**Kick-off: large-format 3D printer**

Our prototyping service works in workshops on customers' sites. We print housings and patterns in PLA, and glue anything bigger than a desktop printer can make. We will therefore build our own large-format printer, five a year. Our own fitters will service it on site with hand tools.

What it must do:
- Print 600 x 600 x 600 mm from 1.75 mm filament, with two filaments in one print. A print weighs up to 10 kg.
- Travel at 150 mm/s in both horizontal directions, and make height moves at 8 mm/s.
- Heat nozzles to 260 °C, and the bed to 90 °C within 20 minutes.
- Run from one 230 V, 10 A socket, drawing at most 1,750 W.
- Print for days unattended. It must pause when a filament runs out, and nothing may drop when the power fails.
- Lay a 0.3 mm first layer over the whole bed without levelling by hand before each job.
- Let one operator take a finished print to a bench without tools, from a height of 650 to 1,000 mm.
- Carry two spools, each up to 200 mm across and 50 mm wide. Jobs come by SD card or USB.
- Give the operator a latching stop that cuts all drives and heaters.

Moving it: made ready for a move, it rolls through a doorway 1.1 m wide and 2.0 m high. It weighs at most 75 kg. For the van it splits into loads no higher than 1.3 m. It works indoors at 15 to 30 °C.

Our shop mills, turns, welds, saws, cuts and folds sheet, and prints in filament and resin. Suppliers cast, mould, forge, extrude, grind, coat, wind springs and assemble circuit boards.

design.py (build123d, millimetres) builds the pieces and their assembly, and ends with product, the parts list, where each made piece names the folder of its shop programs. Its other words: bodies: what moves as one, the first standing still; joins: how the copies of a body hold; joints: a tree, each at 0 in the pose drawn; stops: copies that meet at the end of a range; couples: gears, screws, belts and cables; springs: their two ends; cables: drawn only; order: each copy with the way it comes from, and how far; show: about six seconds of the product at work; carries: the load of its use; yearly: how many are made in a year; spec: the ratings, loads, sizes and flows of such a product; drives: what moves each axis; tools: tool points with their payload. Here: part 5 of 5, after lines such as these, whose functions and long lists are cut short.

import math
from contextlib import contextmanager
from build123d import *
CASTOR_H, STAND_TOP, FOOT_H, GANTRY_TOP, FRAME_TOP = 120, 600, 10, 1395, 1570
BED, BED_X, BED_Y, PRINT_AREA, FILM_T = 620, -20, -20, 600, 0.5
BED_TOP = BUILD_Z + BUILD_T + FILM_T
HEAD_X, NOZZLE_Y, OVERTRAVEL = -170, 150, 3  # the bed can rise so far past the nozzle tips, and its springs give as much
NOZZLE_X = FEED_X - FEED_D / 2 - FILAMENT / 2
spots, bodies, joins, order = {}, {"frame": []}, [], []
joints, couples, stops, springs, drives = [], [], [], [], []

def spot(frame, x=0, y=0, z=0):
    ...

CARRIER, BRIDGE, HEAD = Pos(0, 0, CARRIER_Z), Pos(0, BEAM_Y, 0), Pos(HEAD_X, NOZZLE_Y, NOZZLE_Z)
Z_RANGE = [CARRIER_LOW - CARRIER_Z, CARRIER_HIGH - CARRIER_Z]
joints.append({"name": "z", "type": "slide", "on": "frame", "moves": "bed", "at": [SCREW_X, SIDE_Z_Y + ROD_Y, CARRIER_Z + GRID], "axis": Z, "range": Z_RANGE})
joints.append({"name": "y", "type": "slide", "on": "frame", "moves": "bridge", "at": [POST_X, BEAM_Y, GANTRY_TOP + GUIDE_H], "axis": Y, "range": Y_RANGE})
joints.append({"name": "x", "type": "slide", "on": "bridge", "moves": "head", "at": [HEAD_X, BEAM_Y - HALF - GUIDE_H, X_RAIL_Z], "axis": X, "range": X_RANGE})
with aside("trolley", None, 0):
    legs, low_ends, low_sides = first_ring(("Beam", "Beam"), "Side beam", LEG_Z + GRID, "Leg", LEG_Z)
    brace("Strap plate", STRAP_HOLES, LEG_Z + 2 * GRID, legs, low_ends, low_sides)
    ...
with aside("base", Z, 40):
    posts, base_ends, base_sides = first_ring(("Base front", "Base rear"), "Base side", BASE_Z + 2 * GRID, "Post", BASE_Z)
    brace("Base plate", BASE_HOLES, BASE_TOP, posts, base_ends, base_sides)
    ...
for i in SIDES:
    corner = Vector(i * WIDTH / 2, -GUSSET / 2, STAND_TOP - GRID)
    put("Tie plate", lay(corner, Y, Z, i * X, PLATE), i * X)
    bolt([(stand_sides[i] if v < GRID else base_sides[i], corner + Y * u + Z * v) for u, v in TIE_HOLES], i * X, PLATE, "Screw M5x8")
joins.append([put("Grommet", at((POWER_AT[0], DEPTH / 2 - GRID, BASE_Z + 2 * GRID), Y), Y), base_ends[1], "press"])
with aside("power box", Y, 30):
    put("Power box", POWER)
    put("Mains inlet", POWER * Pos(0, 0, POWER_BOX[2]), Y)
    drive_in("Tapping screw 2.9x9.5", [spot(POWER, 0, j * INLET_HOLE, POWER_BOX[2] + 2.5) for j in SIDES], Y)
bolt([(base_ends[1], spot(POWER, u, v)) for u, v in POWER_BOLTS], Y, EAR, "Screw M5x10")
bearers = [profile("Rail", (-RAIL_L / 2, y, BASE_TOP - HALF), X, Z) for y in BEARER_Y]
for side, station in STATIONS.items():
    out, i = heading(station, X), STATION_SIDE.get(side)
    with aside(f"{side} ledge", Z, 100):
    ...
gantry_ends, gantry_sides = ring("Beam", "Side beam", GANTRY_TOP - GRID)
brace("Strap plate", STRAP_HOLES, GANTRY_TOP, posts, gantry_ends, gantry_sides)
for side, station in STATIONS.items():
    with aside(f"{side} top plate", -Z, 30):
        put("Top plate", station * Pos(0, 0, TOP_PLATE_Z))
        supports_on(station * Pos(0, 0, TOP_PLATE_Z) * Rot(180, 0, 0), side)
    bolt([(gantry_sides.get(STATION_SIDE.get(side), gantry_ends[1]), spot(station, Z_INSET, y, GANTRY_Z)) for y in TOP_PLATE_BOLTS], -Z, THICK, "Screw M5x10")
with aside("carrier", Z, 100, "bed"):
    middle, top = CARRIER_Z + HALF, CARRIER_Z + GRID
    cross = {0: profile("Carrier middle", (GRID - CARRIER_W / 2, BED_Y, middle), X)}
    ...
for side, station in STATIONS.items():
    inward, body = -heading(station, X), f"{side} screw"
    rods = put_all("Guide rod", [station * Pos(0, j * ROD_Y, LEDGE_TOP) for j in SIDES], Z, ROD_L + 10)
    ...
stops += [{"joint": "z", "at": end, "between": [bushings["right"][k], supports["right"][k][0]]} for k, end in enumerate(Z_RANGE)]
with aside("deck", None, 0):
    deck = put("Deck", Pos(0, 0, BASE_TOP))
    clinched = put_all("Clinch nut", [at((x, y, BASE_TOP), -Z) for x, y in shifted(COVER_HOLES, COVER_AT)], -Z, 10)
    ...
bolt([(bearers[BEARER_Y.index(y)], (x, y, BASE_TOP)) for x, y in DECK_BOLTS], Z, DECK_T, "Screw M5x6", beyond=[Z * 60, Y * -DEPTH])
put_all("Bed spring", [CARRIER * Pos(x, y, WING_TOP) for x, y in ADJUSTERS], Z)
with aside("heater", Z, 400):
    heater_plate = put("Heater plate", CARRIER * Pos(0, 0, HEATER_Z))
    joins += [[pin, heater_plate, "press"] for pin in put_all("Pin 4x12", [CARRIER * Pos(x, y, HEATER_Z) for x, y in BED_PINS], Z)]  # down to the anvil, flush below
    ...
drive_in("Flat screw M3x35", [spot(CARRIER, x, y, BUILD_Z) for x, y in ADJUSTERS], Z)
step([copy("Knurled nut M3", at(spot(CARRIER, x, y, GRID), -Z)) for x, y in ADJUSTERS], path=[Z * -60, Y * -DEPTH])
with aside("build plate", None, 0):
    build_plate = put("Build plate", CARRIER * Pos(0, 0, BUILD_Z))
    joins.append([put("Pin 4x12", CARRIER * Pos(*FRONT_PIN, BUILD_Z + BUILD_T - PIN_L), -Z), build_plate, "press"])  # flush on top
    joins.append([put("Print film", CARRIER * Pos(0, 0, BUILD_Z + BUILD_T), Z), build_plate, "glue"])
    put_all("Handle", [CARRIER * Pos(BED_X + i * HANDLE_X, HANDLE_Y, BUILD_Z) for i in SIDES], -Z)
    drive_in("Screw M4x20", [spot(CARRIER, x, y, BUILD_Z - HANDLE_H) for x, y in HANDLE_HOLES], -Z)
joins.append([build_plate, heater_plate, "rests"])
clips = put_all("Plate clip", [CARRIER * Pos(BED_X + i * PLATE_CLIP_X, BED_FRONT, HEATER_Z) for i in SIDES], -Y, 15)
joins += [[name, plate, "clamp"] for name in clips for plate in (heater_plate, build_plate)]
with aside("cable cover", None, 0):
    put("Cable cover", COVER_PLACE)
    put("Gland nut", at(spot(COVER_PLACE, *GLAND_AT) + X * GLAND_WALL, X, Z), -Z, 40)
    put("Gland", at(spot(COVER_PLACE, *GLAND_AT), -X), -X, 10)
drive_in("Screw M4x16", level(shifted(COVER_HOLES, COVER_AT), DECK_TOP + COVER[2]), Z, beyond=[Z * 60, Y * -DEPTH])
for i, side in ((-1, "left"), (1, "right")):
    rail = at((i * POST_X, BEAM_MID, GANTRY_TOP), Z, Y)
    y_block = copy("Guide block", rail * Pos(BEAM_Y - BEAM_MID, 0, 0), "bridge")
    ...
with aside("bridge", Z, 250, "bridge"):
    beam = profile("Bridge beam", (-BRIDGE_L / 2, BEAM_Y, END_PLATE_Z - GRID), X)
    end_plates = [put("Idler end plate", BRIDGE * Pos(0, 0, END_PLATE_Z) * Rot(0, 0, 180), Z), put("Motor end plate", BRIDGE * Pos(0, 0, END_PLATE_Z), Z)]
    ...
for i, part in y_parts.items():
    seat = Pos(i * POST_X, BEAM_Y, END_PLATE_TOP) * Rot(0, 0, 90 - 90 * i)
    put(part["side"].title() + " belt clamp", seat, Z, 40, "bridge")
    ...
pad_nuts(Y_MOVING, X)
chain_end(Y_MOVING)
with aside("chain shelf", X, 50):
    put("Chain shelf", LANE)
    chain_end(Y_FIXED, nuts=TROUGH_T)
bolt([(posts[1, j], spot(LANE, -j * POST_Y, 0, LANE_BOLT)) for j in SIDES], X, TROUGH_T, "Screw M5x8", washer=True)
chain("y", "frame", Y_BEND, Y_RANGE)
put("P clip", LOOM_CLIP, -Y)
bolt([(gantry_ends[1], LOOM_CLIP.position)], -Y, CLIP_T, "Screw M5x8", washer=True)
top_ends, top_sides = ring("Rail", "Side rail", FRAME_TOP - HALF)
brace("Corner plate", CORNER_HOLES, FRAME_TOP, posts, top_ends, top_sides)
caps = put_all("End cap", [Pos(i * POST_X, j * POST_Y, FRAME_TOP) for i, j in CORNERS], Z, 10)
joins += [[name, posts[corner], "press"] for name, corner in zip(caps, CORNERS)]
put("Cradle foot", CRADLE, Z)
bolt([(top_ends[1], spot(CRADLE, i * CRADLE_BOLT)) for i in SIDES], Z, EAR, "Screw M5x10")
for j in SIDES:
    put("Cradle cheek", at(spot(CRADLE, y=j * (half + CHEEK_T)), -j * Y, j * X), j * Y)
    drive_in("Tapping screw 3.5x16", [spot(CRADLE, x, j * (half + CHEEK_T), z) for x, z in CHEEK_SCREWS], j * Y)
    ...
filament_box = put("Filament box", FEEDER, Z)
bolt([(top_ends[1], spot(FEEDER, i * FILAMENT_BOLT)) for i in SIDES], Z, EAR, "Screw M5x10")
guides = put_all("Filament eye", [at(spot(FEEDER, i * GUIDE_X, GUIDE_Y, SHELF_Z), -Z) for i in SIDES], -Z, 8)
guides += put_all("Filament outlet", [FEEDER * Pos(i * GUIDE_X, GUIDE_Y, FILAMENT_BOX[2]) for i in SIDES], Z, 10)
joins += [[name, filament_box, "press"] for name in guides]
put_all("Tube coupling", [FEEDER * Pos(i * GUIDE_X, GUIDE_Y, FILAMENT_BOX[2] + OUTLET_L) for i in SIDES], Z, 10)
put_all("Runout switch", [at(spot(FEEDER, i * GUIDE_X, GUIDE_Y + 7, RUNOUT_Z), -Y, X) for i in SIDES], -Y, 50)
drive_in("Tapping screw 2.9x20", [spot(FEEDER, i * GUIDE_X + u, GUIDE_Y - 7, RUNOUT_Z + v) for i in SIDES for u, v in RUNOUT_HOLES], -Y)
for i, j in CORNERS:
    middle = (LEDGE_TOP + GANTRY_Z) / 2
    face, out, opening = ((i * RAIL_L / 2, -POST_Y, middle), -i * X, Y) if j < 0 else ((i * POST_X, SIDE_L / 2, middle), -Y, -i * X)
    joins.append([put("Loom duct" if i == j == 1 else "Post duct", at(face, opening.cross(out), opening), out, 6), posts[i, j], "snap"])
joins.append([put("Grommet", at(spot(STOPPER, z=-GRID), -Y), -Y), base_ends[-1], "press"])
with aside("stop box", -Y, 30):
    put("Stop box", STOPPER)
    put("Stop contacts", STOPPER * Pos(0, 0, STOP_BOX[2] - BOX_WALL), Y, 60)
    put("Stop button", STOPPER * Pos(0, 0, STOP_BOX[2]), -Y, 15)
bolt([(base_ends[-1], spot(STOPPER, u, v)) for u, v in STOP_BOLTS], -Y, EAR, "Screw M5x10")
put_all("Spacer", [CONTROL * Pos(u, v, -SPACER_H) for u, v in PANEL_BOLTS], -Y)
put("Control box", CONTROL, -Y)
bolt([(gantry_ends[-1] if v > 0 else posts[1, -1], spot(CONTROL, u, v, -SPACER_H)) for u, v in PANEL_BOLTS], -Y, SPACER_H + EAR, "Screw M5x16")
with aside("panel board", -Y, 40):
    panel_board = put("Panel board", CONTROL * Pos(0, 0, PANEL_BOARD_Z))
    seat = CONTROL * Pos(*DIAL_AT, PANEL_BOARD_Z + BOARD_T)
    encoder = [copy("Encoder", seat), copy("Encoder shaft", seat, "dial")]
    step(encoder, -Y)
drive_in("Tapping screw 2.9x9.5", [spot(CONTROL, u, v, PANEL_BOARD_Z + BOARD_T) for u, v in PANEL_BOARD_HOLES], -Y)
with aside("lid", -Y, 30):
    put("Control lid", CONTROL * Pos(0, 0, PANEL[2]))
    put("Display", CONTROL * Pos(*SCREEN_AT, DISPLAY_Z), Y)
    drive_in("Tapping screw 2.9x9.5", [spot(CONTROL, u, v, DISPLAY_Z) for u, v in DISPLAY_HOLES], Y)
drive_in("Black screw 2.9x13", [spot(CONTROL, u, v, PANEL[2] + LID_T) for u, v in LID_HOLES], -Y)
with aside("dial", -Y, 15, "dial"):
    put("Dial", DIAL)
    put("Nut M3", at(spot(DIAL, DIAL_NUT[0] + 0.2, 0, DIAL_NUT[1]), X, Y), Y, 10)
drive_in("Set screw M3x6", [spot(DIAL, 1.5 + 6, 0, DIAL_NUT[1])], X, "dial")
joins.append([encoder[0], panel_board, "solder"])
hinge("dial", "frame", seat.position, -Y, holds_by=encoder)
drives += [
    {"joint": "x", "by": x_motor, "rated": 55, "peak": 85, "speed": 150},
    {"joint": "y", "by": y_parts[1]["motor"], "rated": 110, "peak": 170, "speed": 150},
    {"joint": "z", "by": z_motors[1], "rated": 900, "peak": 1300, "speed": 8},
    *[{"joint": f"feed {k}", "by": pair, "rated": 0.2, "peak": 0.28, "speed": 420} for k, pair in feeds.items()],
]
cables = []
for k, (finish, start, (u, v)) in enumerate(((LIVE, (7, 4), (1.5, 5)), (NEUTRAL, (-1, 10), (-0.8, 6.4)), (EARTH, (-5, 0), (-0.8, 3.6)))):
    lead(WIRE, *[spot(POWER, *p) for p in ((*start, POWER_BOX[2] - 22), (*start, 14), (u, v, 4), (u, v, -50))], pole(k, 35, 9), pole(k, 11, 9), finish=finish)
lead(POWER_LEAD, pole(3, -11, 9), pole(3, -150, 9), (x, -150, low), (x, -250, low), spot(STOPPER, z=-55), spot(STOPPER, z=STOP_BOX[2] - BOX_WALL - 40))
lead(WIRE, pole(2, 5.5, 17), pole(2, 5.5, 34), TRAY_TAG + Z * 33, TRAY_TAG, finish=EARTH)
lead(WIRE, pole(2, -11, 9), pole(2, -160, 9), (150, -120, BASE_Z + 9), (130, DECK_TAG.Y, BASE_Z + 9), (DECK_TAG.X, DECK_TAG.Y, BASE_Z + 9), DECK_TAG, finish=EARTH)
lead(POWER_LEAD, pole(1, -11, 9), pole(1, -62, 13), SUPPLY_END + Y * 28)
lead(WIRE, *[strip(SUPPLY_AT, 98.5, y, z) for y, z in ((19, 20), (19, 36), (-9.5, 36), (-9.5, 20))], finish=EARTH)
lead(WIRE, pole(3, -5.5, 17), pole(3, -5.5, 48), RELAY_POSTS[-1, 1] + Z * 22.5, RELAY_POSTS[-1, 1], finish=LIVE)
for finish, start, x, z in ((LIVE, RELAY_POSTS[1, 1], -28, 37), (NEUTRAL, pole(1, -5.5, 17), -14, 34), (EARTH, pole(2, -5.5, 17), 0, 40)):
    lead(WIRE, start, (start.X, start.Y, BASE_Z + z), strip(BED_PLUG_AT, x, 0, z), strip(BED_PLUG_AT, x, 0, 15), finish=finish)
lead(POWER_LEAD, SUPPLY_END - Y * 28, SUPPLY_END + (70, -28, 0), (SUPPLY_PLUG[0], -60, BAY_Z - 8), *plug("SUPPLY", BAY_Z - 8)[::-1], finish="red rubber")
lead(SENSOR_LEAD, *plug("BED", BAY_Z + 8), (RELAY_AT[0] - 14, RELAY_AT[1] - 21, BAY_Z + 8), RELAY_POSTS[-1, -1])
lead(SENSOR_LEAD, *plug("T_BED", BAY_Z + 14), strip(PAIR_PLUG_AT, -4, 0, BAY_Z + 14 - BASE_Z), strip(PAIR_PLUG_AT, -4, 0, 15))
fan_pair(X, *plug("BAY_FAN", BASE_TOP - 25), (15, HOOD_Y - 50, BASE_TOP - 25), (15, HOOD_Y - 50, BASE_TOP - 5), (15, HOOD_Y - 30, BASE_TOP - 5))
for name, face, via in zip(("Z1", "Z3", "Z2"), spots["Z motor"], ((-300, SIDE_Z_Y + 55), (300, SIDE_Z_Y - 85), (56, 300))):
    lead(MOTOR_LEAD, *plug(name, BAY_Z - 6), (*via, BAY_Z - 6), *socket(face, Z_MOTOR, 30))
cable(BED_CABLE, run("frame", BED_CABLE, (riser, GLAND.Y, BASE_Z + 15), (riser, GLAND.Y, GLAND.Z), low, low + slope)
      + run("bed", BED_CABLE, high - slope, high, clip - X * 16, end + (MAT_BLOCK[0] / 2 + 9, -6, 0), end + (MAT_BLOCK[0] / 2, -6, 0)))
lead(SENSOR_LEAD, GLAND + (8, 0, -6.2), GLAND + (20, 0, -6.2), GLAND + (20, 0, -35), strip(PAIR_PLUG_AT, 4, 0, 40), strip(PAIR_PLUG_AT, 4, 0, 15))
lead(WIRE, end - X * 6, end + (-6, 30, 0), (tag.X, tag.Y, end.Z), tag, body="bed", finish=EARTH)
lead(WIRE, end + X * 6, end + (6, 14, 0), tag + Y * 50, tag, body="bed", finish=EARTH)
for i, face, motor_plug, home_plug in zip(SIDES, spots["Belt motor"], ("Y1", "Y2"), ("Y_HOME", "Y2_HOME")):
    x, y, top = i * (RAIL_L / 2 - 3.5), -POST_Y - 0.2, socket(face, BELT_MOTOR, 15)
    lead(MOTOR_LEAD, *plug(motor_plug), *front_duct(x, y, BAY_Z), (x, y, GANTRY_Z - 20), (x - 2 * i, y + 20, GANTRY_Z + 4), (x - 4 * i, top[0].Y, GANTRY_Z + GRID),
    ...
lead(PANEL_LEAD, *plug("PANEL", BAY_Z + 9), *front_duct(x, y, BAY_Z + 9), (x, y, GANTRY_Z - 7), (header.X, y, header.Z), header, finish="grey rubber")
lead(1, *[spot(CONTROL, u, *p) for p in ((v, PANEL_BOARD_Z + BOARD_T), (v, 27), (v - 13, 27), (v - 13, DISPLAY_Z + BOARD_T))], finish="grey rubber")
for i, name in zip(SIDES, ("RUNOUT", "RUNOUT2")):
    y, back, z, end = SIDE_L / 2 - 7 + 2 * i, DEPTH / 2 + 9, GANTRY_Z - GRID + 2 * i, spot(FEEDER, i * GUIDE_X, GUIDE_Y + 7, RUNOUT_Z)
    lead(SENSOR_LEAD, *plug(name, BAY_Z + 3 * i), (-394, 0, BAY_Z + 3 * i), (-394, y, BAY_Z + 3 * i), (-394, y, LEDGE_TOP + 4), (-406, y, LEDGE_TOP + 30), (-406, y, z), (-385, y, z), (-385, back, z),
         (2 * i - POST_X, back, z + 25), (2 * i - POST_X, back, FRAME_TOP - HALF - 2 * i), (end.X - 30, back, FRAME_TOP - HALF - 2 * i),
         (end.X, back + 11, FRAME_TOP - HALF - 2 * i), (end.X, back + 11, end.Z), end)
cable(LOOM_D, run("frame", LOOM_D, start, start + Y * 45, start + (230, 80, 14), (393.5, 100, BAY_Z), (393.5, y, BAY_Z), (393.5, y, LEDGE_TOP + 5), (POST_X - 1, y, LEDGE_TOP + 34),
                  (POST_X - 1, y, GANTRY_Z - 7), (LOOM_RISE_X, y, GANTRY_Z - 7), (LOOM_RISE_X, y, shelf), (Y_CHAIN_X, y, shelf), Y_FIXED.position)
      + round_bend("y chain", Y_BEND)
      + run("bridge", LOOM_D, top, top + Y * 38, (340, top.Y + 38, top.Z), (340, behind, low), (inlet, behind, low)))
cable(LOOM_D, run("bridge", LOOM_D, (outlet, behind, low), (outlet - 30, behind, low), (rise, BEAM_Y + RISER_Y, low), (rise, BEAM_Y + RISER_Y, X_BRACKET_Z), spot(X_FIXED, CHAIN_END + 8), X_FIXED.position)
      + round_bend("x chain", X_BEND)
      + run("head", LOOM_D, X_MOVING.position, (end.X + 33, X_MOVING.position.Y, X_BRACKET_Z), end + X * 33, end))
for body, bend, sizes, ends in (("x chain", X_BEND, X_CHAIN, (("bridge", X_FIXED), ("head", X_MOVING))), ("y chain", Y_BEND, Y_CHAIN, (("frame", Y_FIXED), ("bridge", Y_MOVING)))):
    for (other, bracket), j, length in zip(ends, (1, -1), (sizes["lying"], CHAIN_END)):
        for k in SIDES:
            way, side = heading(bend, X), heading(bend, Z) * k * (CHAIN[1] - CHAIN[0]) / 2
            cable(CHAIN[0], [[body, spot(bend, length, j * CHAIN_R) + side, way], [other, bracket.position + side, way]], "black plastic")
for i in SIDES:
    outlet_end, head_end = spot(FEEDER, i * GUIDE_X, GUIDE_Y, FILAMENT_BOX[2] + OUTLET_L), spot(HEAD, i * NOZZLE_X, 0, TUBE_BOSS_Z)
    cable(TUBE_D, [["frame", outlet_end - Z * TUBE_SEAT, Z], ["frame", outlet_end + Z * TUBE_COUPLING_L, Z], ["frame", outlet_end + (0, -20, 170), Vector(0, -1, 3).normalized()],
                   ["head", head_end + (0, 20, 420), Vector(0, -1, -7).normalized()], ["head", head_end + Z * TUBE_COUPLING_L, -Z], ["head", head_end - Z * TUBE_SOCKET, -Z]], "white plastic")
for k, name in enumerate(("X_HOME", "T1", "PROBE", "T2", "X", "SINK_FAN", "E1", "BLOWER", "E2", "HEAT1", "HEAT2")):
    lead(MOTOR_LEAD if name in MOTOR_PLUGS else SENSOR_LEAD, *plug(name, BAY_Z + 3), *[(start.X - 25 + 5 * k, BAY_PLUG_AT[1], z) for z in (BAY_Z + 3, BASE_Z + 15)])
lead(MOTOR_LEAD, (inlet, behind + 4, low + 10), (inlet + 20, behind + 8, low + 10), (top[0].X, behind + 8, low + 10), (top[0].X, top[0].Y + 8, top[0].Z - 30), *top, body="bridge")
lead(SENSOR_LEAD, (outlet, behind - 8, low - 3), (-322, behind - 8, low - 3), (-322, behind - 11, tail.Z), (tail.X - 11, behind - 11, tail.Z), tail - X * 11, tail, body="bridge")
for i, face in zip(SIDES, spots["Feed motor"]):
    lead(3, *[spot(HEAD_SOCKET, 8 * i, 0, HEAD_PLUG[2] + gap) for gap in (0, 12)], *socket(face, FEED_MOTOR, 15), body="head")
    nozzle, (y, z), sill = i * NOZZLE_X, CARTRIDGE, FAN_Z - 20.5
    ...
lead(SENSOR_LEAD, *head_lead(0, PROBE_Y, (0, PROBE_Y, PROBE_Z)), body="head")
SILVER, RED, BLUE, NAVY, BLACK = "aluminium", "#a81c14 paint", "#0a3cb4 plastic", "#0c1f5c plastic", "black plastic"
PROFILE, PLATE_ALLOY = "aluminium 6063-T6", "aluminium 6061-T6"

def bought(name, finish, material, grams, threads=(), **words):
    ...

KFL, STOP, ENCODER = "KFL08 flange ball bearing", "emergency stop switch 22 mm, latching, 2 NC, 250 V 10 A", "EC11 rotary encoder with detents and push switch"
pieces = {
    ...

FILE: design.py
    "Display": bought("graphic display module 128 x 64, 5 V 0.5 W", "#1c2a33 plastic", "glass", 75),
    "Encoder": bought(ENCODER, "zinc steel", "zinc", 4),
    "Encoder shaft": bought(ENCODER, SILVER, PLATE_ALLOY, 2),
}

product = {
    "name": "Q600 large-format 3D printer on its trolley",
    "yearly": 5,
    "pieces": pieces,
    "bodies": bodies,
    "joins": joins,
    "joints": joints,
    "stops": stops,
    "couples": couples,
    "springs": springs,
    "drives": drives,
    "tools": [{"on": hot_ends[0], "at": spot(HEAD, -NOZZLE_X), "payload_kg": 0}, {"on": build_plate, "at": spot(CARRIER, BED_X, BED_Y, BED_TOP), "payload_kg": 10}],
    "carries": [{"on": [build_plate], "newtons": 100}],
    "cables": cables,
    "order": order,
    "show": [
        {"move": {"x": -HEAD_X, "y": BED_Y - NOZZLE_Y, "z": Z_RANGE[1] - OVERTRAVEL - 0.3}, "seconds": 1.2},
        {"move": {"x": -HEAD_X + 290, "y": BED_Y - NOZZLE_Y - 290, "feed 1": 180}, "seconds": 0.8},
        {"move": {"y": BED_Y - NOZZLE_Y + 290, "feed 1": 540}, "seconds": 1, "steady": True},
        {"move": {"x": -HEAD_X - 280, "feed 1": 900}, "seconds": 1, "steady": True},
        {"move": {"y": BED_Y - NOZZLE_Y - 290, "feed 2": 360}, "seconds": 1, "steady": True},
        {"move": {"x": -HEAD_X + 290, "feed 2": 720}, "seconds": 1, "steady": True},
        {"move": {"x": 0, "y": 0, "z": Z_RANGE[0] + 10}, "seconds": 1.6},
    ],
    "spec": {
        "grams": 60000,
        "size": [None, None, FRAME_TOP + 188],
        "volts": 230,
        "watts": 1750,
        "hot": {hot_ends[0]: 260, hot_ends[1]: 260, mat: 90},
    },
}
